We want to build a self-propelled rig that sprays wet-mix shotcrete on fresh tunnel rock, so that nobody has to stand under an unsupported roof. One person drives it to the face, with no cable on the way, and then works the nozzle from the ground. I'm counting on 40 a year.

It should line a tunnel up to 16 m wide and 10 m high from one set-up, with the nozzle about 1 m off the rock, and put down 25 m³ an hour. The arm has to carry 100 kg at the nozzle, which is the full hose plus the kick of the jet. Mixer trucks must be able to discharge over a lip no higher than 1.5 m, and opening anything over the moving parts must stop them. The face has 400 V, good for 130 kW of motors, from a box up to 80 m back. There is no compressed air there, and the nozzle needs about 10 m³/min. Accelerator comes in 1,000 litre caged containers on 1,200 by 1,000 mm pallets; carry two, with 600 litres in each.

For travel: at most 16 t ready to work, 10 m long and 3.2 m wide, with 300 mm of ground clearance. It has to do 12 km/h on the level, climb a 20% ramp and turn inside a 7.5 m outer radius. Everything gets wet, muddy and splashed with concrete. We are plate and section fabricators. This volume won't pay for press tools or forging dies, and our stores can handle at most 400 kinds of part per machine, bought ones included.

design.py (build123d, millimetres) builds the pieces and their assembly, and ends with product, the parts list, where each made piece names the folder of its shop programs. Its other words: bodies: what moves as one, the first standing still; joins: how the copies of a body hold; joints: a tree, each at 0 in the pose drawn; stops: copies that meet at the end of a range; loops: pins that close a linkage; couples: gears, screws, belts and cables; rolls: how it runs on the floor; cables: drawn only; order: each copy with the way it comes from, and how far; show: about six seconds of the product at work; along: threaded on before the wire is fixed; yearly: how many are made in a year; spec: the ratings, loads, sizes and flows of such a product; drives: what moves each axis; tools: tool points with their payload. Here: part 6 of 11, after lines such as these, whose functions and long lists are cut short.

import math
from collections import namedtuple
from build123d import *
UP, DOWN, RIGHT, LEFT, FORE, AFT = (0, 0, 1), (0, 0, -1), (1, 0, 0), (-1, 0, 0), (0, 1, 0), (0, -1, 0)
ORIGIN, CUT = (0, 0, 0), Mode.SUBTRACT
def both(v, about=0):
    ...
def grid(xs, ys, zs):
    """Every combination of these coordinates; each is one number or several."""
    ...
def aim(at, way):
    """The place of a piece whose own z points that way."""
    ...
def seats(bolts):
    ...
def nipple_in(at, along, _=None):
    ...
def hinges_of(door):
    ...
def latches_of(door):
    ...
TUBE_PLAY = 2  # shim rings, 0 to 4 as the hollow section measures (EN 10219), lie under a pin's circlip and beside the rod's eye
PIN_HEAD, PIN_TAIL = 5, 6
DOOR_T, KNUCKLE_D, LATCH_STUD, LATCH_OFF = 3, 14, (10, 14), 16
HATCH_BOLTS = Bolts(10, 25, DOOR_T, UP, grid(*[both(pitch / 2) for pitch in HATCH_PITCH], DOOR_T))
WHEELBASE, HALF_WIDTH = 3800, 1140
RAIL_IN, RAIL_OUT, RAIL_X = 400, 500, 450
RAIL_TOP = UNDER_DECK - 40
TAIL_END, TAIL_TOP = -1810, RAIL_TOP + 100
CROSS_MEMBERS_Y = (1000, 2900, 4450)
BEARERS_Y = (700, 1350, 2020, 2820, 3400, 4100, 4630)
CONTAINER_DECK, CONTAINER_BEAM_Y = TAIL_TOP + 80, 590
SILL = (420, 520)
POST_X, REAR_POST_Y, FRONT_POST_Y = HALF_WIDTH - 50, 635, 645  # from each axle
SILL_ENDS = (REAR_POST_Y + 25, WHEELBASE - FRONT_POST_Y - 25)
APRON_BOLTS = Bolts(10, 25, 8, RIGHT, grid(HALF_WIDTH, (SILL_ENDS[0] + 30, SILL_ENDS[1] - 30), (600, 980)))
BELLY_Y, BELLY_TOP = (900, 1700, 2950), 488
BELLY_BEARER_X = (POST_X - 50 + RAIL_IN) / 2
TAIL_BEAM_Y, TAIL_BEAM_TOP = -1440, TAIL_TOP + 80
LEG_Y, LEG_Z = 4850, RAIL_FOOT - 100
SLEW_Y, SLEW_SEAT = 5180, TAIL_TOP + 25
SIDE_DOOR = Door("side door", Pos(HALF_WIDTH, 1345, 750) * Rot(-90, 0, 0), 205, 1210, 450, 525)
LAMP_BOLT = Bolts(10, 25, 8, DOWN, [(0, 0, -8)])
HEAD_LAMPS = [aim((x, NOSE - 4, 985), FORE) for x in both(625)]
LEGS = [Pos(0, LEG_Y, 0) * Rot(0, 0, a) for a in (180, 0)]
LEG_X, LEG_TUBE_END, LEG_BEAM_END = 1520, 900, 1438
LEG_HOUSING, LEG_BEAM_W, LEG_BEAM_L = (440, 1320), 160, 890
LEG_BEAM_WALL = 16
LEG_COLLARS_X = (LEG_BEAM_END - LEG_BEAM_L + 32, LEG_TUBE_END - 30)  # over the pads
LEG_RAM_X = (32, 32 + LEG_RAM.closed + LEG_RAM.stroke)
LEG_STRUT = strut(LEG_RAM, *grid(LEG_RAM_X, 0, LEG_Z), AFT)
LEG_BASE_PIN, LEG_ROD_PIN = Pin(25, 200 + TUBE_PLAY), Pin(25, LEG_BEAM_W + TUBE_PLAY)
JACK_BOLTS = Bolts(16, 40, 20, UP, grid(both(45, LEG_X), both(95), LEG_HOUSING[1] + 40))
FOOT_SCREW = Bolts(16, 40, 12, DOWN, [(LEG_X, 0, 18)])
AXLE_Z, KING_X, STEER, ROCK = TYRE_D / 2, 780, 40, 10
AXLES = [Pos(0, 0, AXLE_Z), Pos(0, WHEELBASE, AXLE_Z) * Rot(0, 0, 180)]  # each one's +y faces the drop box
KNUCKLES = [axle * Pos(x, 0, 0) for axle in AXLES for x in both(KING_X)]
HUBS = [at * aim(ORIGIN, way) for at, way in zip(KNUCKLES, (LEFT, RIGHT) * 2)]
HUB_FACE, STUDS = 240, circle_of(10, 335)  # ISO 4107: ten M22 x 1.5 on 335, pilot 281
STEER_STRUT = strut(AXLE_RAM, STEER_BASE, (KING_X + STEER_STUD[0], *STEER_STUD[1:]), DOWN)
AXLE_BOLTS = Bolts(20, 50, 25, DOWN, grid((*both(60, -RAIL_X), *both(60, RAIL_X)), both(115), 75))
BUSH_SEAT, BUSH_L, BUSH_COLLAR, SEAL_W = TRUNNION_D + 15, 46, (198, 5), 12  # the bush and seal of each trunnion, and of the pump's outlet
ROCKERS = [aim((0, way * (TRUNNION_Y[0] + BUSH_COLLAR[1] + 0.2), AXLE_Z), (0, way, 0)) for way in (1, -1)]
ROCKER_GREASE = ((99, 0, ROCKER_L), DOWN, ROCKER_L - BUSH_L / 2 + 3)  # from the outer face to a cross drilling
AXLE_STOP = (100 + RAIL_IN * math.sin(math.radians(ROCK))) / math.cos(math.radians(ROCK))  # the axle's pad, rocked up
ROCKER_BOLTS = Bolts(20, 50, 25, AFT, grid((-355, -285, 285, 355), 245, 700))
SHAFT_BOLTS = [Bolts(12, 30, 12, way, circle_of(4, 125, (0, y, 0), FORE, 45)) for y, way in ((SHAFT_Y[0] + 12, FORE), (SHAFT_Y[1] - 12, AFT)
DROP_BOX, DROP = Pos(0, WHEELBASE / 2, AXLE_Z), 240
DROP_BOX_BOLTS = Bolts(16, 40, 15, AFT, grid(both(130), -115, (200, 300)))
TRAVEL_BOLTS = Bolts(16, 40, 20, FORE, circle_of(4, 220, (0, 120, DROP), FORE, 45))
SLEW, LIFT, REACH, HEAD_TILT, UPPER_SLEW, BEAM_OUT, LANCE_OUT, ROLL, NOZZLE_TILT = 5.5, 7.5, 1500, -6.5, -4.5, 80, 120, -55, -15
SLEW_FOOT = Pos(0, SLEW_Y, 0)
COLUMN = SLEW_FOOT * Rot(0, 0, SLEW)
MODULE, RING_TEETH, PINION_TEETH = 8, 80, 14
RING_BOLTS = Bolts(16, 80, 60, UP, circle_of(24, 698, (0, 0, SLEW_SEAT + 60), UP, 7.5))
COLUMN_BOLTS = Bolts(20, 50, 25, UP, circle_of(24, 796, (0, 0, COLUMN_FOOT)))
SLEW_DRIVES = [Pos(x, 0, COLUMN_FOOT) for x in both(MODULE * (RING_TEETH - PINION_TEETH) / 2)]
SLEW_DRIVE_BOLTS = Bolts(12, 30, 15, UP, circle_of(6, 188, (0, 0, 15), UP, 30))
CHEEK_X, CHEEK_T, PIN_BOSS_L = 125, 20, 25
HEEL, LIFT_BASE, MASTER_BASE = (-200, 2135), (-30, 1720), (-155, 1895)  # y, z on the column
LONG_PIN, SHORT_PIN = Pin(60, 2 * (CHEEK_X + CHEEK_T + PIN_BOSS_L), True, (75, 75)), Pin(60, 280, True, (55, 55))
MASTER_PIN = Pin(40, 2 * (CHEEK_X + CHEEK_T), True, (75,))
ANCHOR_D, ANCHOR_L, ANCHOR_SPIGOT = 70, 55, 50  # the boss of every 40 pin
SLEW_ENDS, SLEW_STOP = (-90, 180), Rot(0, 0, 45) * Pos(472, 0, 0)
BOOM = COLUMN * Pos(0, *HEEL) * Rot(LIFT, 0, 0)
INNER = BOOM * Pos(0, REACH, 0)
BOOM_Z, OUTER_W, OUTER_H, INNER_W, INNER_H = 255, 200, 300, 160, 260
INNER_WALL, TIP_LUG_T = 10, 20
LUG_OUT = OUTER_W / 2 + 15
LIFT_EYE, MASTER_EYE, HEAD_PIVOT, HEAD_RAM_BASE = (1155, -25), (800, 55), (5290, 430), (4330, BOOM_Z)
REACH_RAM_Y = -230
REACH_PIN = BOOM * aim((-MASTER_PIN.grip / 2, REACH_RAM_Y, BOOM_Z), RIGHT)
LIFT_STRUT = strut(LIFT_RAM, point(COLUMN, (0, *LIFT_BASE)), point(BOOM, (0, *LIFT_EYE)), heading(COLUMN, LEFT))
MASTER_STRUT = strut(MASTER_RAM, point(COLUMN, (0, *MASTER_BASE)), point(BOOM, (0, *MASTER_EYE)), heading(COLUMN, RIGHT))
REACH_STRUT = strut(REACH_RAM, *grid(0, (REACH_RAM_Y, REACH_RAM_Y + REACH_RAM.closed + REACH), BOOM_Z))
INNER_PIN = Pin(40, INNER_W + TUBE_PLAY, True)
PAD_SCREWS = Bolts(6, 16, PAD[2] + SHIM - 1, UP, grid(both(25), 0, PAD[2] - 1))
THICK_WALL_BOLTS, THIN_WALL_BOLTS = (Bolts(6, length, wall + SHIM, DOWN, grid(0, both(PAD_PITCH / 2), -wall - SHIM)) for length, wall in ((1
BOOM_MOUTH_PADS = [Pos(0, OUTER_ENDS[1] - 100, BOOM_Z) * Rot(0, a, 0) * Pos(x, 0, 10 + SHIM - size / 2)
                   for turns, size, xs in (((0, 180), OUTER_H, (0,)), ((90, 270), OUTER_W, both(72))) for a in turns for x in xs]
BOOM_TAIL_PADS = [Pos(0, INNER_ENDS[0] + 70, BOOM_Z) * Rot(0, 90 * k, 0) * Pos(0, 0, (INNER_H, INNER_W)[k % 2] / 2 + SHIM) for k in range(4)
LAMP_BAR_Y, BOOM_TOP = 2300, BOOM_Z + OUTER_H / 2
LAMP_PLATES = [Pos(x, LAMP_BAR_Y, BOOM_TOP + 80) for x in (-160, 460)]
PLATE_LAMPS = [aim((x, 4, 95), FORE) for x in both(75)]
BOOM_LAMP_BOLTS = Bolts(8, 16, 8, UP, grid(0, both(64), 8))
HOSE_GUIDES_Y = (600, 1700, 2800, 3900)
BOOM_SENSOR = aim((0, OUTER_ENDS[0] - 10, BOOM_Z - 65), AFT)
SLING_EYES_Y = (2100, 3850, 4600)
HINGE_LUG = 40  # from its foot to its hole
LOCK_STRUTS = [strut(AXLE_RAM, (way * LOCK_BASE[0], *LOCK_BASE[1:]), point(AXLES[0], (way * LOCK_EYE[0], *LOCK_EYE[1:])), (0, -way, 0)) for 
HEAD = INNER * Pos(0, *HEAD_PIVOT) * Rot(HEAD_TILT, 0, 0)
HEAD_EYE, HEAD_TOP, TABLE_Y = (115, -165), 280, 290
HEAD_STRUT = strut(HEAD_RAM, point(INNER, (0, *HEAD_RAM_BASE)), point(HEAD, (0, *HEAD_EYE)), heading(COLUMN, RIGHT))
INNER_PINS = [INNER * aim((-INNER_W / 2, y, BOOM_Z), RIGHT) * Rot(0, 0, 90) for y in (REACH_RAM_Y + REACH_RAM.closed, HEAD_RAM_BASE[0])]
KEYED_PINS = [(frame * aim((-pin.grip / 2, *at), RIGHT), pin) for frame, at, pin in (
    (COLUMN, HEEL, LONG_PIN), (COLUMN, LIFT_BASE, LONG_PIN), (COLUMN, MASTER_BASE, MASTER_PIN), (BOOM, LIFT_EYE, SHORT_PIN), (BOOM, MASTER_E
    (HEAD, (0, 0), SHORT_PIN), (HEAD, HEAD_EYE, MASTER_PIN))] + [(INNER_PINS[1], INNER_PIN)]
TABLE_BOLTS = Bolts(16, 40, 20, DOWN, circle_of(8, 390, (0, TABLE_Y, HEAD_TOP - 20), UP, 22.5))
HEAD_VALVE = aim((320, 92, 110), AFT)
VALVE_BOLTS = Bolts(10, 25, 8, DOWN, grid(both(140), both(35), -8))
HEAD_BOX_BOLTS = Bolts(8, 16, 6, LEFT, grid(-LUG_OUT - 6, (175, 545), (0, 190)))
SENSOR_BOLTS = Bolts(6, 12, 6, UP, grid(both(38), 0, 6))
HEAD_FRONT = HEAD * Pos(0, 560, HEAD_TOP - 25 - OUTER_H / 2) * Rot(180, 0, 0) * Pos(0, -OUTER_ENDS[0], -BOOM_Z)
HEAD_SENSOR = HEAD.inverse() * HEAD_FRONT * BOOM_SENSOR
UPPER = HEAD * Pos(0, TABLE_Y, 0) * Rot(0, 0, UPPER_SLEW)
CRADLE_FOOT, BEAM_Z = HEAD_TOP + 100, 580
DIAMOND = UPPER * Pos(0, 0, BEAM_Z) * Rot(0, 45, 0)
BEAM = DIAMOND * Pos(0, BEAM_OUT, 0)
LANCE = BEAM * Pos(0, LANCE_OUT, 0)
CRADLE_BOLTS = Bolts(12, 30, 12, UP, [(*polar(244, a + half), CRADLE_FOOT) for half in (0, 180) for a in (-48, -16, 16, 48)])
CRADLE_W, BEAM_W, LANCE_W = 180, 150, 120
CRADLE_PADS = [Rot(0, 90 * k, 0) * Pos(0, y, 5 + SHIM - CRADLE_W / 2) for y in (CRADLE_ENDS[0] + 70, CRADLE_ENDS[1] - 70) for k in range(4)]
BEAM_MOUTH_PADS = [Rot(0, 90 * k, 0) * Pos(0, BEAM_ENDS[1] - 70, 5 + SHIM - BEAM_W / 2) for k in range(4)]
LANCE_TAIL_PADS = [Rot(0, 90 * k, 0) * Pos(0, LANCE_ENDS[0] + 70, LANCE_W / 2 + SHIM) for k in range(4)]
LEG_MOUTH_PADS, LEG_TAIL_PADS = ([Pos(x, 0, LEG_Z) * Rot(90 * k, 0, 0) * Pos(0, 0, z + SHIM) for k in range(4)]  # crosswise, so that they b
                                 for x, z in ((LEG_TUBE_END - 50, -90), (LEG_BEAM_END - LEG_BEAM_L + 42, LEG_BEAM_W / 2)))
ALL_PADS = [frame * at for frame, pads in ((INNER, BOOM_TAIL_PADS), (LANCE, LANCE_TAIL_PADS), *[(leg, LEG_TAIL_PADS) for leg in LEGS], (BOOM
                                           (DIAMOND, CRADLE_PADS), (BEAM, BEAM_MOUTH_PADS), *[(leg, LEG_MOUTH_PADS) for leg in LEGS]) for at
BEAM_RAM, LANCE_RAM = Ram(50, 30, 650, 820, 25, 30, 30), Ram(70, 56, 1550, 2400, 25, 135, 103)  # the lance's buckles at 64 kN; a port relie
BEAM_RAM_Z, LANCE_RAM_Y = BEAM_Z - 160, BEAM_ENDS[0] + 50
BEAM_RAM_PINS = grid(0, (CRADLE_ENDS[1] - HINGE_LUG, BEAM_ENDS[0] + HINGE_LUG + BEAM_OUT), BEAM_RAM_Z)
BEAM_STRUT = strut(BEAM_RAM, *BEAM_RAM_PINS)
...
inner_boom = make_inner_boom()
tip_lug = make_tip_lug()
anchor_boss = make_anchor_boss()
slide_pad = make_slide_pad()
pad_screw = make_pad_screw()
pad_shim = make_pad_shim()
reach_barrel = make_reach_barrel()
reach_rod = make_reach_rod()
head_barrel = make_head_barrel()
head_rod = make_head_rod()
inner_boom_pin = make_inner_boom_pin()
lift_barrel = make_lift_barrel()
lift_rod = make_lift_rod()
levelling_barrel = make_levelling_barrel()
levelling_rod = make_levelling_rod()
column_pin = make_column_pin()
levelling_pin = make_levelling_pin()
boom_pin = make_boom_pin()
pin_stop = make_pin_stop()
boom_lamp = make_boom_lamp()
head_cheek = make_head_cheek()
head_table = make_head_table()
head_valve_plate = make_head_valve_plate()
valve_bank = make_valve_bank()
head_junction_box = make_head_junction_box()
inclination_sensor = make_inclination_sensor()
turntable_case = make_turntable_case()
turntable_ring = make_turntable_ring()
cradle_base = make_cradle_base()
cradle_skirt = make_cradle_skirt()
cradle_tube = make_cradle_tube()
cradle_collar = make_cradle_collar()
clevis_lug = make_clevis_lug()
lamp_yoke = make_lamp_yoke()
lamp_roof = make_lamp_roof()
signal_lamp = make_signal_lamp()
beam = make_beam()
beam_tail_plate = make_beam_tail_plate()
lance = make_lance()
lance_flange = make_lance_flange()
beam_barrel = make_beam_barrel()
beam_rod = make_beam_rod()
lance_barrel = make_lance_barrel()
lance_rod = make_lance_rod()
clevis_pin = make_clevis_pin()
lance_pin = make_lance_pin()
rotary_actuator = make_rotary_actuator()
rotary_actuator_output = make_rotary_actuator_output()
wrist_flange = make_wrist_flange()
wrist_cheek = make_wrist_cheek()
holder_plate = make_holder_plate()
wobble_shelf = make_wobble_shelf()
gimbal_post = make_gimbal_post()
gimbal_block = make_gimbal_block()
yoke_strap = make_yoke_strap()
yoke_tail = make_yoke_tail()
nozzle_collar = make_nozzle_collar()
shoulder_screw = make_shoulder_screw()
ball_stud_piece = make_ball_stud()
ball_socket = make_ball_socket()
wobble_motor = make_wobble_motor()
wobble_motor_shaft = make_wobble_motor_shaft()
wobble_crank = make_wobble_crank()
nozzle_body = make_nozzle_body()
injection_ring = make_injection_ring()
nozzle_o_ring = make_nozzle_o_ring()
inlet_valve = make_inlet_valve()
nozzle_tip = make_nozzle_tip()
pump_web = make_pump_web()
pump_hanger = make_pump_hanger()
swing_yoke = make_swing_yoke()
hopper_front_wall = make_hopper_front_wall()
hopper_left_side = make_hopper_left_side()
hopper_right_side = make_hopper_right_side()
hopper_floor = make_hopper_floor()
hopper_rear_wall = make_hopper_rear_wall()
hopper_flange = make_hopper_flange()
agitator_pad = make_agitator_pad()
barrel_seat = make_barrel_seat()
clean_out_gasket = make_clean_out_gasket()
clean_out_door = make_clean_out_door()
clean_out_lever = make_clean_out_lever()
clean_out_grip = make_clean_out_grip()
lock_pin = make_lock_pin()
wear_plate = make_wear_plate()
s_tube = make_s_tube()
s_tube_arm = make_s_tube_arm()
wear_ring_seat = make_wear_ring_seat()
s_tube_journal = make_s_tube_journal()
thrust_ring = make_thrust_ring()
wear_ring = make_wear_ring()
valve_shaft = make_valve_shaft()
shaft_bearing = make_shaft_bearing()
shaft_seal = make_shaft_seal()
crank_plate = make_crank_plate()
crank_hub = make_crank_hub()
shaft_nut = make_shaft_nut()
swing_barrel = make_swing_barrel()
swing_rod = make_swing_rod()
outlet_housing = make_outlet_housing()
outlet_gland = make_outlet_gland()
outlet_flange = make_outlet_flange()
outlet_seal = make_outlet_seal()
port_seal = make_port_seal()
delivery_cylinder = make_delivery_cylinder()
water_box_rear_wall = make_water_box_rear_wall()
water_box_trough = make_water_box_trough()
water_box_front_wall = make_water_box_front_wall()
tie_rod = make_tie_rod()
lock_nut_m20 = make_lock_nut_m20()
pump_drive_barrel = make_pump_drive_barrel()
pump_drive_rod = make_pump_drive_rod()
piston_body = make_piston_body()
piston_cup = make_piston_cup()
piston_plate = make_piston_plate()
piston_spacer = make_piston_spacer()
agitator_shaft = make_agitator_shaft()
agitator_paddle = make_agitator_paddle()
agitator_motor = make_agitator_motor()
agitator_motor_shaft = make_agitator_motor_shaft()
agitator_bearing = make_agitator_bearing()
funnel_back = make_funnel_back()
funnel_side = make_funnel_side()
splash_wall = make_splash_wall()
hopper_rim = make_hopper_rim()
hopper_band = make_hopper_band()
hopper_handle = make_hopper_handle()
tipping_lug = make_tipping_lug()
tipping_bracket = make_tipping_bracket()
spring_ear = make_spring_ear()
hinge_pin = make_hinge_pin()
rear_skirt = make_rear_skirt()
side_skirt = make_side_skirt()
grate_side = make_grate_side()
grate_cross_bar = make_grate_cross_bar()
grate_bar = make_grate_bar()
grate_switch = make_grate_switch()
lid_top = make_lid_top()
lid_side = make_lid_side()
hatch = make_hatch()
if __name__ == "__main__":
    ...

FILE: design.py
    cable_gland = make_cable_gland()
    cabinet_floor = make_cabinet_floor()
    cabinet_shell = make_cabinet_shell()
    cabinet_gear_plate = make_cabinet_gear_plate()
    cabinet_front = make_cabinet_front()
    cabinet_roof = make_cabinet_roof()
    seal_seat = make_seal_seat()
    door_seal = make_door_seal()
    cabinet_door = make_cabinet_door()
    cabinet_cover = make_cabinet_cover()
    main_breaker = make_main_breaker()
    isolator_handle = make_isolator_handle()
    motor_starter = make_motor_starter()
    power_supply = make_power_supply()
    controller = make_controller()
    board_pillar = make_board_pillar()
    stop_board = make_stop_board()
    cab_post = make_cab_post()
    cab_short_post = make_cab_short_post()
    cab_leaning_post = make_cab_leaning_post()
    roof_beam = make_roof_beam()
    cab_tie = make_cab_tie()
    roof = make_roof()
    cab_panel = make_cab_panel()
    cab_rear_panel = make_cab_rear_panel()
    dash = make_dash()
    steering_unit = make_steering_unit()
    steering_wheel = make_steering_wheel()
    display = make_display()
    pedal_unit = make_pedal_unit()
    brake_block = make_brake_block()
    remote_control = make_remote_control()
    seat_piece = make_seat()
    lamp_hoop = make_lamp_hoop()
    lamp_tab = make_lamp_tab()
    beacon_seat = make_beacon_seat()
    beacon_cage = make_beacon_cage()
    beacon = make_beacon()
    bolt_m10x25 = make_bolt_m10x25()
    bolt_m16x40 = make_bolt_m16x40()
    bolt_m20x50 = make_bolt_m20x50()
    bolt_m20x80 = make_bolt_m20x80()
    bolt_m12x30 = make_bolt_m12x30()
    bolt_m16x80 = make_bolt_m16x80()
    bolt_m6x18 = make_bolt_m6x18()
    bolt_m8x16 = make_bolt_m8x16()
    bolt_m6x12 = make_bolt_m6x12()
    bolt_m10x40 = make_bolt_m10x40()
    grease_nipple = make_grease_nipple()
    assembly = Compound(children=[
        *[Pos(x, 0, 0) * frame_rail for x in both(RAIL_X)],  # Frame rail
        *[Pos(0, y, 0) * cross_member for y in CROSS_MEMBERS_Y],  # Cross member
        *[Pos(0, y, 0) * deck_bearer for y in BEARERS_Y],  # Deck bearer
        *[Pos(x, 0, 0) * deck_edge for x in both(HALF_WIDTH - 30)],  # Deck edge
        *[Pos(x, 0, 0) * tail_rail for x in both(RAIL_X)],  # Tail rail
        *[Pos(0, y, 0) * container_beam for y in both(CONTAINER_BEAM_Y)],  # Container beam
        *[Pos(x, 0, CONTAINER_DECK - 25) * Rot(0, 0, 90) * Rot(90, 0, 0) * Pos(0, 0, -40) * lamp_bar for x in both(HALF_WIDTH - 40)],  # Lamp bar
        *[Pos(at) * rear_post for at in grid(both(POST_X), both(REAR_POST_Y), 0)],  # Rear post
        *[Pos(at) * front_post for at in grid(both(POST_X), both(FRONT_POST_Y, WHEELBASE), 0)],  # Front post
        *[Pos(x, SILL_ENDS[0] - TAIL_END, SILL[0] - RAIL_TOP) * tail_rail for x in both(POST_X)],  # Tail rail
        *[Pos(x, 0, TAIL_TOP) * Rot(0, 0, a) * Pos(0, REAR_POST_Y - 25, 0) * arch_gusset for x in both(HALF_WIDTH - 14) for a in (0, 180)],  # Arch gusset
        *[Pos(x, WHEELBASE, RAIL_TOP) * Rot(0, 0, a) * Pos(0, FRONT_POST_Y - 25, 0) * arch_gusset for x in both(HALF_WIDTH - 10) for a in (0, 180)],  # Arch gusset
        *[Pos(at) * belly_hanger for at in grid(both(RAIL_X), BELLY_Y, 0)],  # Belly hanger
        *[Pos(at) * Rot(0, 0, 90) * Rot(0, 90, 0) * Pos(0, -CAB_MID, -CAB_POST / 2) * cab_tie for at in grid(both(BELLY_BEARER_X), BELLY_Y, SILL[0] + 30)],  # Cab tie
        Pos() * power_pack_tray,  # Power pack tray-1
        Pos() * service_tray,  # Service tray-1
        Pos() * side_apron,  # Side apron-1
        *[seat * bolt_m10x25 for seat in seats(APRON_BOLTS)],  # Bolt M10x25
        *[at * apron_tab for at in seats(APRON_BOLTS)],  # Apron tab
        Pos() * side_step,  # Side step-1
        SIDE_DOOR.at * side_door,  # Side door-1
        *[at * hinge_post for door in DOORS for at in hinges_of(door)],  # Hinge post
        *[at * hinge_socket for door in DOORS for at in hinges_of(door)],  # Hinge socket
        hinges_of(SIDE_DOOR)[1] * aim((-KNUCKLE_D / 2 - 1.5, -PIN_HEAD / 2, 65.5), AFT) * Rot(0, 0, 90) * pin_stop,  # Pin stop-1
        *[at * latch_stud for door in DOORS[:3] for at in latches_of(door)],  # Latch stud
        *[at * latch_lever for door in DOORS[:3] for at in latches_of(door)],  # Latch lever
        *[at * latch_stud for at in latches_of(SIDE_DOOR)],  # Latch stud
        *[at * latch_lever for at in latches_of(SIDE_DOOR)],  # Latch lever
        Pos() * rear_deck,  # Rear deck-1
        Pos() * middle_deck,  # Middle deck-1
        Pos() * front_deck,  # Front deck-1
        Pos(0, TAIL_BEAM_Y, 0) * tail_beam,  # Tail beam-1
        *[Pos(x, 0, 0) * slew_riser for x in both(RAIL_X)],  # Slew riser
        *[Pos(0, y, TAIL_TOP - 50) * Rot(90, 0, 0) * Pos(0, 0, 105 - RAIL_TOP) * cross_member for y in both(345, SLEW_Y)],  # Cross member
        Pos() * slew_base,  # Slew base-1
        Pos() * nose_plate,  # Nose plate-1
        *[Pos(at.position.X, 0, 0) * head_lamp_guard for at in HEAD_LAMPS],  # Head lamp guard
        *[Pos(x, 0, 0) * towing_lug for x in both(RAIL_X)],  # Towing lug
        LEGS[1] * leg_tube,  # Leg tube-1
        *[at * Pos(x, 0, 0) * leg_tube_collar for at in LEGS for x in LEG_COLLARS_X],  # Leg tube collar
        *[at * leg_beam for at in LEGS],  # Leg beam
        *[at * leg_plate for at in LEGS],  # Leg plate
        *[at * leg_housing for at in LEGS],  # Leg housing
        *[at * leg_cap for at in LEGS],  # Leg cap
        *[at * Pos(0, 0, LEG_HOUSING[0] - LEG_HOUSING[1] - 20) * leg_cap for at in LEGS],  # Leg cap
        *[at * LEG_STRUT[0] * leg_slide_barrel for at in LEGS],  # Leg slide barrel
        *[at * LEG_STRUT[1] * leg_slide_rod for at in LEGS],  # Leg slide rod
        *[at * aim((LEG_RAM_X[0], -100, LEG_Z), FORE) * leg_base_pin for at in LEGS],  # Leg base pin
        *[at * aim((LEG_RAM_X[0], -100, LEG_Z), FORE) * shims_on(LEG_BASE_PIN)[0] * shim_ring_25 for at in LEGS],  # Shim ring 25
        *[at * aim((LEG_RAM_X[1], -LEG_BEAM_W / 2, LEG_Z), FORE) * shim * shim_ring_25 for at in LEGS for shim in shims_on(LEG_ROD_PIN, LEG_BEAM_WALL)],  # Shim ring 25
        *[at * aim((LEG_RAM_X[0], -100, LEG_Z), FORE) * clip_on(LEG_BASE_PIN) * circlip_25 for at in LEGS],  # Circlip 25
        *[at * aim((LEG_RAM_X[1], -LEG_BEAM_W / 2, LEG_Z), FORE) * leg_rod_pin for at in LEGS],  # Leg rod pin
        *[at * aim((LEG_RAM_X[1], -LEG_BEAM_W / 2, LEG_Z), FORE) * clip_on(LEG_ROD_PIN) * circlip_25 for at in LEGS],  # Circlip 25
        *[at * jack_barrel for at in LEGS],  # Jack barrel

        *[at * jack_rod for at in LEGS],  # Jack rod
        *[at * seat * bolt_m16x40 for at in LEGS for seat in seats(JACK_BOLTS)],  # Bolt M16x40
        *[at * Pos(LEG_X, 0, 0) * foot for at in LEGS],  # Foot
        *[at * seat * bolt_m16x40 for at in LEGS for seat in seats(FOOT_SCREW)],  # Bolt M16x40
        *[at * axle_housing for at in AXLES],  # Axle housing
        *[at * axle_knuckle for at in KNUCKLES[::2]],  # Axle knuckle
        *[at * axle_steering_knuckle for at in KNUCKLES[1::2]],  # Axle steering knuckle
        *[at * axle_hub for at in HUBS],  # Axle hub
        *[at * axle_half_shafts for at in AXLES],  # Axle half shafts
        *[at * axle_pinion for at in AXLES],  # Axle pinion
        *[at * axle_track_rod for at in AXLES],  # Axle track rod
        *[at * STEER_STRUT[0] * axle_cylinder_barrel for at in AXLES],  # Axle cylinder barrel
        *[at[0] * axle_cylinder_barrel for at in LOCK_STRUTS],  # Axle cylinder barrel
        *[at * STEER_STRUT[1] * axle_cylinder_rod for at in AXLES],  # Axle cylinder rod
        *[at[1] * axle_cylinder_rod for at in LOCK_STRUTS],  # Axle cylinder rod
        *[AXLES[1] * seat * bolt_m20x50 for seat in seats(AXLE_BOLTS)],  # Bolt M20x50
        *[Pos(x, WHEELBASE, 0) * axle_pedestal for x in both(RAIL_X)],  # Axle pedestal
        *[AXLES[1] * Rot(0, 0, a) * axle_seat for a in (0, 180)],  # Axle seat
        *[Pos(x, 0, AXLE_STOP - 125) * axle_pedestal for x in both(RAIL_IN - 40)],  # Axle pedestal
        *[Rot(0, 0, a) * rocker_cross_plate for a in (0, 180)],  # Rocker cross plate
        *[Rot(0, 0, a) * rocker_bracket for a in (0, 180)],  # Rocker bracket
        *[at * rocker_boss for at in ROCKERS],  # Rocker boss
        *[at * rocker_bush for at in ROCKERS],  # Rocker bush
        *[Rot(0, 0, a) * seat * bolt_m20x50 for a in (0, 180) for seat in seats(ROCKER_BOLTS)],  # Bolt M20x50
        *[at * wheel_rim for at in HUBS],  # Wheel rim
        *[at * tyre for at in HUBS],  # Tyre
        *[at * Pos(x, y, HUB_FACE + 12) * wheel_nut for at in HUBS for x, y, _ in STUDS],  # Wheel nut
        DROP_BOX * drop_box_plate,  # Drop box plate-1
        DROP_BOX * drop_box_case,  # Drop box case-1
        DROP_BOX * drop_box_output,  # Drop box output-1
        DROP_BOX * drop_box_input,  # Drop box input-1
        *[DROP_BOX * seat * bolt_m16x40 for seat in seats(DROP_BOX_BOLTS)],  # Bolt M16x40
        DROP_BOX * travel_motor,  # Travel motor-1
        DROP_BOX * travel_motor_shaft,  # Travel motor shaft-1
        *[DROP_BOX * seat * bolt_m16x40 for seat in seats(TRAVEL_BOLTS)],  # Bolt M16x40
        *[at * propeller_shaft for at in AXLES],  # Propeller shaft
        *[at * seat * bolt_m12x30 for at in AXLES for seat in seats(SHAFT_BOLTS[0])],  # Bolt M12x30
        *[at * seat * bolt_m12x30 for at in AXLES for seat in seats(SHAFT_BOLTS[1])],  # Bolt M12x30
        SLEW_FOOT * slewing_ring_inner,  # Slewing ring inner-1
        COLUMN * slewing_ring_outer,  # Slewing ring outer-1
        *[SLEW_FOOT * seat * bolt_m16x80 for seat in seats(RING_BOLTS)],  # Bolt M16x80
        COLUMN * column_base,  # Column base-1
        SLEW_FOOT * SLEW_STOP * Pos(0, 0, SLEW_SEAT - AXLE_Z - 125) * axle_pedestal,  # Axle pedestal-5
        *[COLUMN * Pos(x, 0, 0) * column_cheek for x in (-CHEEK_X - CHEEK_T, CHEEK_X)],  # Column cheek
        COLUMN * column_back,  # Column back-1
        COLUMN * column_front,  # Column front-1
        *[COLUMN * Rot(0, 0, a) * Pos(0, y, 0) * column_rib for a in (0, 180) for y in both(165)],  # Column rib
        *[COLUMN * aim((way * (CHEEK_X + CHEEK_T), *at), (way, 0, 0)) * pin_boss for at in (HEEL, LIFT_BASE) for way in (-1, 1)],  # Pin boss
        *[BOOM * aim((way * LUG_OUT, *LIFT_EYE), (way, 0, 0)) * pin_boss for way in (-1, 1)],  # Pin boss
        *[HEAD * aim((way * LUG_OUT, 0, 0), (way, 0, 0)) * pin_boss for way in (-1, 1)],  # Pin boss
        *[COLUMN * at * slew_drive for at in SLEW_DRIVES],  # Slew drive
        *[COLUMN * at * Rot(0, 0, -SLEW * RING_TEETH / PINION_TEETH) * slew_pinion for at in SLEW_DRIVES],  # Slew pinion
        *[COLUMN * seat * bolt_m20x50 for seat in seats(COLUMN_BOLTS)],  # Bolt M20x50
        *[COLUMN * at * seat * bolt_m12x30 for at in SLEW_DRIVES for seat in seats(SLEW_DRIVE_BOLTS)],  # Bolt M12x30
        BOOM * outer_boom,  # Outer boom-1
        *[BOOM * Pos(x, 0, 0) * boom_lug for x in (-LUG_OUT, OUTER_W / 2)],  # Boom lug
        *[BOOM * aim((way * 120, 0, 0), (-way, 0, 0)) * pivot_boss for way in (-1, 1)],  # Pivot boss
        *[INNER * aim((way * 100, *HEAD_PIVOT), (-way, 0, 0)) * pivot_boss for way in (-1, 1)],  # Pivot boss
        *[BOOM * aim((way * 120, 0, 0), (-way, 0, 0)) * pivot_bush for way in (-1, 1)],  # Pivot bush
        *[INNER * aim((way * 100, *HEAD_PIVOT), (-way, 0, 0)) * pivot_bush for way in (-1, 1)],  # Pivot bush
        *[BOOM * Pos(0, y, 0) * mouth_collar for y in (-170, 0)],  # Mouth collar
        BOOM * boom_tail_plate,  # Boom tail plate-1
        BOOM * Pos(150, LAMP_BAR_Y, BOOM_TOP) * lamp_bar,  # Lamp bar-3
        *[BOOM * at * lamp_plate for at in LAMP_PLATES],  # Lamp plate
        *[BOOM * Pos(OUTER_W / 2, y, 0) * hose_guide for y in HOSE_GUIDES_Y],  # Hose guide
        *[BOOM * Pos(5, y, BOOM_Z - OUTER_H / 2 - HINGE_LUG) * aim(ORIGIN, LEFT) * eye_lug for y in SLING_EYES_Y],  # Eye lug
        INNER * inner_boom,  # Inner boom-1
        *[INNER * Pos(x, *HEAD_PIVOT) * tip_lug for x in (-INNER_W / 2 - TIP_LUG_T, INNER_W / 2)],  # Tip lug
        *[INNER * aim((way * (INNER_W / 2 - ANCHOR_L), *HEAD_RAM_BASE), (way, 0, 0)) * anchor_boss for way in (-1, 1)],  # Anchor boss
        *[INNER * at * slide_pad for at in BOOM_TAIL_PADS],  # Slide pad
        *[LANCE * at * slide_pad for at in LANCE_TAIL_PADS],  # Slide pad
        *[leg * at * slide_pad for leg in LEGS for at in LEG_TAIL_PADS],  # Slide pad
        *[INNER * at * Pos(p) * pad_screw for at in BOOM_TAIL_PADS for p in PAD_SCREWS.at],  # Pad screw
        *[LANCE * at * Pos(p) * pad_screw for at in LANCE_TAIL_PADS for p in PAD_SCREWS.at],  # Pad screw
        *[leg * at * Pos(p) * pad_screw for leg in LEGS for at in LEG_TAIL_PADS for p in PAD_SCREWS.at],  # Pad screw
        *[BOOM * at * slide_pad for at in BOOM_MOUTH_PADS],  # Slide pad
        *[DIAMOND * at * slide_pad for at in CRADLE_PADS],  # Slide pad
        *[BEAM * at * slide_pad for at in BEAM_MOUTH_PADS],  # Slide pad
        *[leg * at * slide_pad for leg in LEGS for at in LEG_MOUTH_PADS],  # Slide pad
        *[at * pad_shim for at in ALL_PADS],  # Pad shim
        *[BOOM * at * seat * bolt_m6x18 for at in BOOM_MOUTH_PADS for seat in seats(THICK_WALL_BOLTS)],  # Bolt M6x18
        *[leg * at * seat * bolt_m6x18 for leg in LEGS for at in LEG_MOUTH_PADS for seat in seats(THICK_WALL_BOLTS)],  # Bolt M6x18
        BOOM * REACH_STRUT[0] * reach_barrel,  # Reach barrel-1
        BOOM * REACH_STRUT[1] * reach_rod,  # Reach rod-1
        HEAD_STRUT[0] * head_barrel,  # Head barrel-1
        HEAD_STRUT[1] * head_rod,  # Head rod-1
        *[at * inner_boom_pin for at in INNER_PINS],  # Inner boom pin
        *[at * shims_on(INNER_PIN)[0] * shim_ring_40 for at in INNER_PINS],  # Shim ring 40
        *[at * clip_on(INNER_PIN) * circlip_40 for at in INNER_PINS],  # Circlip 40
        REACH_PIN * levelling_pin,  # Levelling pin-1
        REACH_PIN * clip_on(MASTER_PIN) * circlip_40,  # Circlip 40-3
        LIFT_STRUT[0] * lift_barrel,  # Lift barrel-1
        LIFT_STRUT[1] * lift_rod,  # Lift rod-1
        MASTER_STRUT[0] * levelling_barrel,  # Levelling barrel-1
        MASTER_STRUT[1] * levelling_rod,  # Levelling rod-1
        *[COLUMN * aim((-LONG_PIN.grip / 2, *at), RIGHT) * column_pin for at in (HEEL, LIFT_BASE)],  # Column pin
        *[COLUMN * aim((-LONG_PIN.grip / 2, *at), RIGHT) * clip_on(LONG_PIN) * circlip_60 for at in (HEEL, LIFT_BASE)],  # Circlip 60
        COLUMN * aim((-MASTER_PIN.grip / 2, *MASTER_BASE), RIGHT) * levelling_pin,  # Levelling pin-2
        COLUMN * aim((-MASTER_PIN.grip / 2, *MASTER_BASE), RIGHT) * clip_on(MASTER_PIN) * circlip_40,  # Circlip 40-4
        BOOM * aim((-SHORT_PIN.grip / 2, *LIFT_EYE), RIGHT) * boom_pin,  # Boom pin-1
        BOOM * aim((-SHORT_PIN.grip / 2, *LIFT_EYE), RIGHT) * clip_on(SHORT_PIN) * circlip_60,  # Circlip 60-3
        BOOM * aim((-MASTER_PIN.grip / 2, *MASTER_EYE), RIGHT) * levelling_pin,  # Levelling pin-3
        BOOM * aim((-MASTER_PIN.grip / 2, *MASTER_EYE), RIGHT) * clip_on(MASTER_PIN) * circlip_40,  # Circlip 40-5
        *[BOOM * plate * at * boom_lamp for plate in LAMP_PLATES for at in PLATE_LAMPS],  # Boom lamp
        *[UPPER * at * boom_lamp for at in UPPER_LAMPS],  # Boom lamp
        *[BOOM * plate * at * seat * bolt_m8x16 for plate in LAMP_PLATES for at in PLATE_LAMPS for seat in seats(BOOM_LAMP_BOLTS)],  # Bolt M8x16
        *[HEAD * Pos(x, 0, 0) * head_cheek for x in (-LUG_OUT, LUG_OUT - 10)],  # Head cheek
        *[HEAD * aim((way * MASTER_PIN.grip / 2, *HEAD_EYE), (-way, 0, 0)) * anchor_boss for way in (-1, 1)],  # Anchor boss
        *[BOOM * aim((way * MASTER_PIN.grip / 2, *at), (-way, 0, 0)) * anchor_boss for at in (MASTER_EYE, (REACH_RAM_Y, BOOM_Z)) for way in (-1, 1)],  # Anchor boss
        HEAD_FRONT * boom_tail_plate,  # Boom tail plate-2
        HEAD * head_table,  # Head table-1
        HEAD * head_valve_plate,  # Head valve plate-1
        HEAD * aim((-SHORT_PIN.grip / 2, 0, 0), RIGHT) * boom_pin,  # Boom pin-2
        HEAD * aim((-SHORT_PIN.grip / 2, 0, 0), RIGHT) * clip_on(SHORT_PIN) * circlip_60,  # Circlip 60-4
        HEAD * aim((-MASTER_PIN.grip / 2, *HEAD_EYE), RIGHT) * levelling_pin,  # Levelling pin-4
        *[at * Pos(0, pin_flat(pin), 0) * pin_stop for at, pin in KEYED_PINS],  # Pin stop
        REACH_PIN * nipples_on(MASTER_PIN)[0] * grease_nipple,  # Grease nipple-1
        REACH_PIN * Pos(0, pin_flat(MASTER_PIN), 0) * pin_stop,  # Pin stop-10
        *[at * end * grease_nipple for at, pin in KEYED_PINS for end in nipples_on(pin)],  # Grease nipple
        HEAD * aim((-MASTER_PIN.grip / 2, *HEAD_EYE), RIGHT) * clip_on(MASTER_PIN) * circlip_40,  # Circlip 40-6
        HEAD * HEAD_VALVE * valve_bank,  # Valve bank-1
        *[at * valve_bank for at in (*DECK_VALVES, PUMP_VALVE)],  # Valve bank
        *[PUMP_VALVE * seat * bolt_m10x25 for seat in seats(VALVE_BOLTS)],  # Bolt M10x25
        *[seat * bolt_m10x25 for seat in seats(BOOM_VALVE_BOLTS)],  # Bolt M10x25
        *[HEAD * HEAD_VALVE * seat * bolt_m10x25 for seat in seats(VALVE_BOLTS)],  # Bolt M10x25
        HEAD * head_junction_box,  # Head junction box-1
        *[HEAD * seat * bolt_m8x16 for seat in seats(HEAD_BOX_BOLTS)],  # Bolt M8x16
        HEAD * HEAD_SENSOR * inclination_sensor,  # Inclination sensor-1
        BOOM * BOOM_SENSOR * inclination_sensor,  # Inclination sensor-2
        *[BOOM * BOOM_SENSOR * seat * bolt_m6x12 for seat in seats(SENSOR_BOLTS)],  # Bolt M6x12
        *[HEAD * HEAD_SENSOR * seat * bolt_m6x12 for seat in seats(SENSOR_BOLTS)],  # Bolt M6x12
        HEAD * turntable_case,  # Turntable case-1
        UPPER * turntable_ring,  # Turntable ring-1
        *[HEAD * seat * bolt_m16x40 for seat in seats(TABLE_BOLTS)],  # Bolt M16x40
        UPPER * cradle_base,  # Cradle base-1
        *[UPPER * Pos(x, 0, 0) * cradle_skirt for x in (-118, 110)],  # Cradle skirt
        DIAMOND * cradle_tube,  # Cradle tube-1
        UPPER * Pos(0, 0, BEAM_Z) * cradle_collar,  # Cradle collar-1
        *[UPPER * Pos(BEAM_RAM_PINS[0]) * Rot(0, 0, 180) * Pos(x, 0, 0) * clevis_lug for x in both(CLEVIS_PIN.grip / 2 - 5, -5)],  # Clevis lug
        *[UPPER * Pos(BEAM_RAM_PINS[1]) * Pos(x, 0, 0) * clevis_lug for x in both(CLEVIS_PIN.grip / 2 - 5, -5)],  # Clevis lug
        UPPER * lamp_yoke,  # Lamp yoke-1
        UPPER * lamp_roof,  # Lamp roof-1
        UPPER * SIGNAL_LAMP * signal_lamp,  # Signal lamp-1
        *[UPPER * SIGNAL_LAMP * seat * bolt_m10x25 for seat in seats(LAMP_BOLT)],  # Bolt M10x25
        *[UPPER * at * seat * bolt_m8x16 for at in UPPER_LAMPS for seat in seats(BOOM_LAMP_BOLTS)],  # Bolt M8x16
        *[UPPER * seat * bolt_m12x30 for seat in seats(CRADLE_BOLTS)],  # Bolt M12x30
        *[DIAMOND * at * seat * bolt_m6x12 for at in CRADLE_PADS for seat in seats(THIN_WALL_BOLTS)],  # Bolt M6x12
        BEAM * beam,  # Beam-1
        UPPER * Pos(0, BEAM_OUT, BEAM_Z) * beam_tail_plate,  # Beam tail plate-1
        *[BEAM * at * seat * bolt_m6x12 for at in BEAM_MOUTH_PADS for seat in seats(THIN_WALL_BOLTS)],  # Bolt M6x12
        LANCE * lance,  # Lance-1
        ROLL_SEAT * lance_flange,  # Lance flange-1
        UPPER * BEAM_STRUT[0] * beam_barrel,  # Beam barrel-1
        UPPER * BEAM_STRUT[1] * beam_rod,  # Beam rod-1
        BEAM * LANCE_STRUT[0] * lance_barrel,  # Lance barrel-1
        BEAM * LANCE_STRUT[1] * lance_rod,  # Lance rod-1
        *[at * clevis_pin for at in CLEVIS_PINS],  # Clevis pin
        *[at * clip_on(CLEVIS_PIN) * circlip_25 for at in CLEVIS_PINS[:2]],  # Circlip 25
        BEAM * aim((-BEAM_W / 2, LANCE_RAM_Y, 0), RIGHT) * leg_rod_pin,  # Leg rod pin-3
        BEAM * aim((-BEAM_W / 2, LANCE_RAM_Y, 0), RIGHT) * clip_on(LEG_ROD_PIN) * circlip_25,  # Circlip 25-7
        LANCE * aim((-LANCE_W / 2, LANCE_RAM_Y + LANCE_RAM.closed, 0), RIGHT) * lance_pin,  # Lance pin-1
        *[LANCE * aim((-LANCE_W / 2, LANCE_RAM_Y + LANCE_RAM.closed, 0), RIGHT) * shim * shim_ring_25 for shim in shims_on(LANCE_PIN, 6)],  # Shim ring 25
        *[BEAM * aim((x - BEAM_W / 2, LANCE_RAM_Y, 0), RIGHT) * shim_ring_25 for x in range(BEAM_W, LEG_ROD_PIN.grip, TUBE_PLAY)],  # Shim ring 25
        LANCE * aim((-LANCE_W / 2, LANCE_RAM_Y + LANCE_RAM.closed, 0), RIGHT) * clip_on(LANCE_PIN) * circlip_25,  # Circlip 25-8
        ROLL_SEAT * rotary_actuator,  # Rotary actuator-1
        WRIST * TILT_SEAT * rotary_actuator,  # Rotary actuator-2
        WRIST * aim(ORIGIN, FORE) * rotary_actuator_output,  # Rotary actuator output-1
        HOLDER * aim(ORIGIN, RIGHT) * rotary_actuator_output,  # Rotary actuator output-2
        *[ROLL_SEAT * seat * bolt_m12x30 for seat in seats(ACTUATOR_BOLTS)],  # Bolt M12x30
        WRIST * wrist_flange,  # Wrist flange-1
        WRIST * wrist_cheek,  # Wrist cheek-1
        *[WRIST * aim(ORIGIN, FORE) * seat * bolt_m10x25 for seat in seats(OUTPUT_BOLTS)],  # Bolt M10x25
        *[WRIST * TILT_SEAT * seat * bolt_m12x30 for seat in seats(ACTUATOR_BOLTS)],  # Bolt M12x30
        HOLDER * holder_plate,  # Holder plate-1
        HOLDER * wobble_shelf,  # Wobble shelf-1
        HOLDER * aim(GIMBAL_AT, RIGHT) * gimbal_post,  # Gimbal post-1
        *[HOLDER * aim(ORIGIN, RIGHT) * seat * bolt_m10x25 for seat in seats(OUTPUT_BOLTS)],  # Bolt M10x25
        GIMBAL * gimbal_block,  # Gimbal block-1
        HOLDER * aim(GIMBAL_AT, RIGHT) * Pos(0, 0, 25.2) * circlip_25,  # Circlip 25-9
        *[GIMBAL * Pos(0, 0, z) * yoke_strap for z in both(50.2, -5)],  # Yoke strap
        GIMBAL * yoke_tail,  # Yoke tail-1
        GIMBAL * nozzle_collar,  # Nozzle collar-1
        *[GIMBAL * aim((0, 0, 45 * way), (0, 0, way)) * shoulder_screw for way in (-1, 1)],  # Shoulder screw
        GIMBAL * aim((0, -WOBBLE_ARM, 0), AFT) * ball_stud_piece,  # Ball stud-1
        GIMBAL * Pos(0, -WOBBLE_ARM, 0) * Rot(WOBBLE, 0, 0) * aim(ORIGIN, AFT) * ball_socket,  # Ball socket-1
        HOLDER * WOBBLE_SEAT * wobble_motor,  # Wobble motor-1
        HOLDER * WOBBLE_SEAT * wobble_motor_shaft,  # Wobble motor shaft-1
        *[HOLDER * WOBBLE_SEAT * seat * bolt_m8x16 for seat in seats(WOBBLE_BOLTS)],  # Bolt M8x16
        CRANK * wobble_crank,  # Wobble crank-1
        *[CRANK * aim((way * 16, 0, 9), (way, 0, 0)) * bolt_m6x12 for way in (-1, 1)],  # Bolt M6x12
        NOZZLE * nozzle_body,  # Nozzle body-1
        NOZZLE * Pos(0, 0, RING_ENDS[0]) * injection_ring,  # Injection ring-1
        *[NOZZLE * Pos(0, 0, z) * nozzle_o_ring for z in O_RINGS_Z],  # Nozzle O-ring
        *[NOZZLE * at * inlet_valve for at in INLETS],  # Inlet valve
        NOZZLE * seats(RING_SCREW)[0] * bolt_m6x18,  # Bolt M6x18-29
        NOZZLE * Pos(0, 0, 12) * nozzle_tip,  # Nozzle tip-1
        *[NOZZLE * seat * bolt_m10x40 for seat in seats(TIP_BOLTS)],  # Bolt M10x40
        *[Pos(x, 0, 0) * pump_web for x in (-RAIL_OUT - 10, RAIL_OUT)],  # Pump web
        *[PUMP * Pos(x, 0, 0) * pump_hanger for x in (-910, 0)],  # Pump hanger
        *[PUMP * Pos(at) * Rot(0, 0, a) * Pos(x, 0, 0) * clevis_lug for at, a in zip(SWING_BASES, (-90, 90)) for x in both(CLEVIS_PIN.grip / 2 - 5, -5)],  # Clevis lug
        *[Pos(at[0].position) * Rot(0, 0, a) * Pos(x, 0, 0) * clevis_lug for at, a in zip(LOCK_STRUTS, (90, -90)) for x in both(CLEVIS_PIN.grip / 2 - 5, -5)],  # Clevis lug
        PUMP * hopper_front_wall,  # Hopper front wall-1
        PUMP * swing_yoke,  # Swing yoke-1
        *[PUMP * seat * bolt_m20x50 for seat in seats(HANGER_BOLTS)],  # Bolt M20x50
        PUMP * hopper_left_side,  # Hopper left side-1
        PUMP * hopper_right_side,  # Hopper right side-1
        PUMP * hopper_floor,  # Hopper floor-1
        PUMP * hopper_rear_wall,  # Hopper rear wall-1
        PUMP * Pos(0, 0, HOPPER_TOP) * hopper_flange,  # Hopper flange-1
        PUMP * Pos(0, 0, HOPPER_TOP + 10) * hopper_flange,  # Hopper flange-2
        *[PUMP * at * agitator_pad for at in AGITATOR_SEATS],  # Agitator pad
        *[PUMP * at * aim((0, BARREL_ENDS[0], 0), FORE) * barrel_seat for at in BARRELS],  # Barrel seat
        *[PUMP * at * aim((0, BARREL_ENDS[1], 0), AFT) * barrel_seat for at in BARRELS],  # Barrel seat
        PUMP * clean_out_gasket,  # Clean-out gasket-1
        PUMP * clean_out_door,  # Clean-out door-1
        PUMP * clean_out_lever,  # Clean-out lever-1
        PUMP * Pos(-DOOR_ARM_X, *DOOR_HINGE) * Rot(0, 0, 180) * tipping_lug,  # Tipping lug-1

        PUMP * clean_out_grip,  # Clean-out grip-1
        LOCK_PIN * lock_pin,  # Lock pin-1
        *[at * eye_lug for at in (DOOR_PINS[0] * Rot(0, 0, 180), DOOR_PINS[1], LOCK_PIN * Pos(0, 0, -10) * Rot(0, 0, 90))],  # Eye lug
        *[at * hinge_pin for at in DOOR_PINS],  # Hinge pin
        *[at * clip_on(HINGE_PIN) * circlip_16 for at in DOOR_PINS],  # Circlip 16
        PUMP * wear_plate,  # Wear plate-1
        *[PUMP * seat * bolt_m16x40 for seat in seats(WEAR_PLATE_BOLTS)],  # Bolt M16x40
        VALVE * s_tube,  # S-tube-1
        VALVE * s_tube_arm,  # S-tube arm-1
        VALVE * aim((0, -60, -SWING_R), FORE) * wear_ring_seat,  # Wear ring seat-1
        VALVE * aim((0, -JOURNAL_ENDS[0], 0), AFT) * s_tube_journal,  # S-tube journal-1
        VALVE * aim((0, -60, -SWING_R), FORE) * thrust_ring,  # Thrust ring-1
        VALVE * aim((0, WEAR_RING_Y, -SWING_R), FORE) * wear_ring,  # Wear ring-1
        VALVE * aim(ORIGIN, FORE) * valve_shaft,  # Valve shaft-1
        PUMP * aim(ORIGIN, FORE) * shaft_bearing,  # Shaft bearing-1
        *[PUMP * aim((0, y, 0), FORE) * shaft_seal for y in SHAFT_SEALS_Y],  # Shaft seal
        *[PUMP * aim(ORIGIN, way) * nipple_in(*drilling) * grease_nipple for way, drilling in ((FORE, BEARING_GREASE), (AFT, OUTLET_GREASE))],  # Grease nipple
        *[PUMP * seat * bolt_m12x30 for seat in seats(SHAFT_BEARING_BOLTS)],  # Bolt M12x30
        *[VALVE * Pos(0, y, 0) * crank_plate for y in (SHAFT_ENDS[1] - CLEVIS_PIN.grip + 10, SHAFT_ENDS[1])],  # Crank plate
        VALVE * aim((0, SHAFT_ENDS[1] - 10, 0), AFT) * crank_hub,  # Crank hub-1
        *[VALVE * aim((0, y, 0), way) * shaft_nut for y, way in zip(SHAFT_ENDS, (AFT, FORE))],  # Shaft nut
        *[at[0] * swing_barrel for at in SWING_STRUTS],  # Swing barrel
        *[at[1] * swing_rod for at in SWING_STRUTS],  # Swing rod
        *[at * clip_on(CLEVIS_PIN) * circlip_25 for at in CLEVIS_PINS[2:]],  # Circlip 25
        *[at * Pos(0, pin_flat(CLEVIS_PIN), 0) * pin_stop for at in CLEVIS_PINS],  # Pin stop
        *[at * nipples_on(CLEVIS_PIN)[0] * grease_nipple for at in CLEVIS_PINS],  # Grease nipple
        *[at * nipple_in(*ROCKER_GREASE) * grease_nipple for at in ROCKERS],  # Grease nipple
        PUMP * aim(ORIGIN, AFT) * outlet_housing,  # Outlet housing-1
        PUMP * aim(ORIGIN, AFT) * seats(OUTLET_PLUG)[0] * bolt_m6x12,  # Bolt M6x12-31
        PUMP * outlet_flange,  # Outlet flange-1
        *[GLAND * aim((0, 0, z), way) * outlet_seal for z, way in ((-BUSH_L - SEAL_W, UP), (BUSH_COLLAR[1] + SEAL_W, DOWN))],  # Outlet seal
        *[at * aim((0, 0, BUSH_L + SEAL_W), DOWN) * outlet_seal for at in ROCKERS],  # Outlet seal
        GLAND * aim(ORIGIN, DOWN) * rocker_bush,  # Rocker bush-3
        GLAND * outlet_gland,  # Outlet gland-1
        *[PUMP * seat * bolt_m16x40 for seat in seats(OUTLET_BOLTS)],  # Bolt M16x40
        *[PUMP * at * port_seal for at in BARRELS],  # Port seal
        *[PUMP * at * delivery_cylinder for at in BARRELS],  # Delivery cylinder
        PUMP * water_box_rear_wall,  # Water box rear wall-1
        PUMP * water_box_trough,  # Water box trough-1
        PUMP * water_box_front_wall,  # Water box front wall-1
        PUMP * BOX_COVER * hatch,  # Hatch-1
        PUMP * seats(BOX_DRAIN)[0] * bolt_m16x40,  # Bolt M16x40-37
        *[PUMP * BOX_COVER * seat * bolt_m10x25 for seat in seats(HATCH_BOLTS)],  # Bolt M10x25
        *[PUMP * aim((x, TIE_ROD_L + 3, z), FORE) * tie_rod for x, _, z in TIE_RODS],  # Tie rod
        *[PUMP * aim((x, WATER_BOX_END, z), FORE) * lock_nut_m20 for x, _, z in TIE_RODS],  # Lock nut M20
        *[PUMP * at * pump_drive_barrel for at in BARRELS],  # Pump drive barrel
        *[at * pump_drive_rod for at in PISTONS],  # Pump drive rod
        *[PUMP * at * seat * bolt_m20x50 for at in BARRELS for seat in seats(DRIVE_RAM_BOLTS)],  # Bolt M20x50
        *[at * piston_body for at in PISTONS],  # Piston body
        *[at * piston_cup for at in PISTONS],  # Piston cup
        *[at * piston_plate for at in PISTONS],  # Piston plate
        *[at * piston_spacer for at in PISTONS],  # Piston spacer
        *[at * seat * bolt_m10x40 for at in PISTONS for seat in seats(PISTON_BOLTS)],  # Bolt M10x40
        *[at * seat * bolt_m10x25 for at in PISTONS for seat in seats(SPACER_BOLTS)],  # Bolt M10x25
        PUMP * Pos(0, *AGITATOR) * agitator_shaft,  # Agitator shaft-1
        *[PUMP * Pos(x, *AGITATOR) * Rot(a + 90 * (x > 0), 0, 0) * agitator_paddle for x in both(290) for a in (0, 180)],  # Agitator paddle
        PUMP * AGITATOR_SEATS[1] * agitator_motor,  # Agitator motor-1
        PUMP * AGITATOR_SEATS[1] * agitator_motor_shaft,  # Agitator motor shaft-1
        PUMP * AGITATOR_SEATS[0] * agitator_bearing,  # Agitator bearing-1
        PUMP * AGITATOR_SEATS[0] * agitator_motor_shaft,  # Agitator motor shaft-2
        *[PUMP * at * seat * bolt_m12x30 for at in AGITATOR_SEATS for seat in seats(AGITATOR_BOLTS)],  # Bolt M12x30
        PUMP * funnel_back,  # Funnel back-1
        *[PUMP * at * funnel_side for at in (FUNNEL_TURNED_OVER, Pos())],  # Funnel side
        PUMP * splash_wall,  # Splash wall-1
        PUMP * hopper_rim,  # Hopper rim-1
        PUMP * hopper_band,  # Hopper band-1
        PUMP * Pos(-70, RIM_Y - 45, RIM_Z + 4) * hopper_handle,  # Hopper handle-1
        *[PUMP * Pos(x, *TIP_HINGE) * tipping_lug for x in both(TIP_X, -5)],  # Tipping lug
        *[PUMP * Pos(x, *TIP_HINGE) * tipping_bracket for x in both(TIP_X + 10.5, -5)],  # Tipping bracket
        *[PUMP * Pos(x, *TIP_SPRING_BASE) * Rot(0, 0, 180) * tipping_lug for x in both(SPRING_LUG_X + 5, 5)],  # Tipping lug
        *[PUMP * Pos(x, 0, 0) * spring_ear for x in both(SPRING_LUG_X + 5)],  # Spring ear
        *[PUMP * aim((way * (TIP_X + 15.5), *TIP_HINGE), (-way, 0, 0)) * hinge_pin for way in (-1, 1)],  # Hinge pin
        *[PUMP * aim((way * (TIP_X + 15.5), *TIP_HINGE), (-way, 0, 0)) * clip_on(HINGE_PIN) * circlip_16 for way in (-1, 1)],  # Circlip 16
        PUMP * rear_skirt,  # Rear skirt-1
        *[PUMP * Pos(x, 0, 0) * side_skirt for x in (6 - 2 * RIM_X, 0)],  # Side skirt
        *[PUMP * seat * bolt_m8x16 for seat in seats(REAR_SKIRT_BOLTS)],  # Bolt M8x16
        *[PUMP * seat * bolt_m8x16 for seat in seats(SIDE_SKIRT_BOLTS[0])],  # Bolt M8x16
        *[PUMP * seat * bolt_m8x16 for seat in seats(SIDE_SKIRT_BOLTS[1])],  # Bolt M8x16
        *[PUMP * Pos(x, 0, 0) * grate_side for x in both(GRATE_X, -5)],  # Grate side
        *[PUMP * Pos(0, y, 0) * grate_cross_bar for y in (-615, -400, -185)],  # Grate cross bar
        *[PUMP * Pos(x, 0, GRATE_HINGE[1]) * grate_bar for x in GRATE_BARS],  # Grate bar
        *[PUMP * aim((x, *GRATE_HINGE), RIGHT) * eye_lug for x in both(GRATE_X + 10.5, -5)],  # Eye lug
        *[aim((x, *LID_HINGE), RIGHT) * Rot(0, 0, 90) * eye_lug for x in both(LID_X + 15.5, -5)],  # Eye lug
        *[PUMP * aim((way * (GRATE_X - 5), *GRATE_HINGE), (way, 0, 0)) * hinge_pin for way in (-1, 1)],  # Hinge pin
        *[PUMP * aim((way * (GRATE_X - 5), *GRATE_HINGE), (way, 0, 0)) * clip_on(HINGE_PIN) * circlip_16 for way in (-1, 1)],  # Circlip 16
        PUMP * GRATE_SWITCH * grate_switch,  # Grate switch-1
        PUMP * HOPPER_SWITCH * grate_switch,  # Grate switch-2
        PUMP * HOPPER_SWITCH * Pos(0, -32, -10) * lamp_tab,  # Lamp tab-1
        *[PUMP * HOPPER_SWITCH * seat * bolt_m6x12 for seat in seats(SENSOR_BOLTS)],  # Bolt M6x12
        *[PUMP * GRATE_SWITCH * seat * bolt_m6x12 for seat in seats(SENSOR_BOLTS)],  # Bolt M6x12
        Pos() * lid_top,  # Lid top-1
        *[Pos(x, 0, 0) * lid_side for x in (-LID_X - 5, LID_X)],  # Lid side
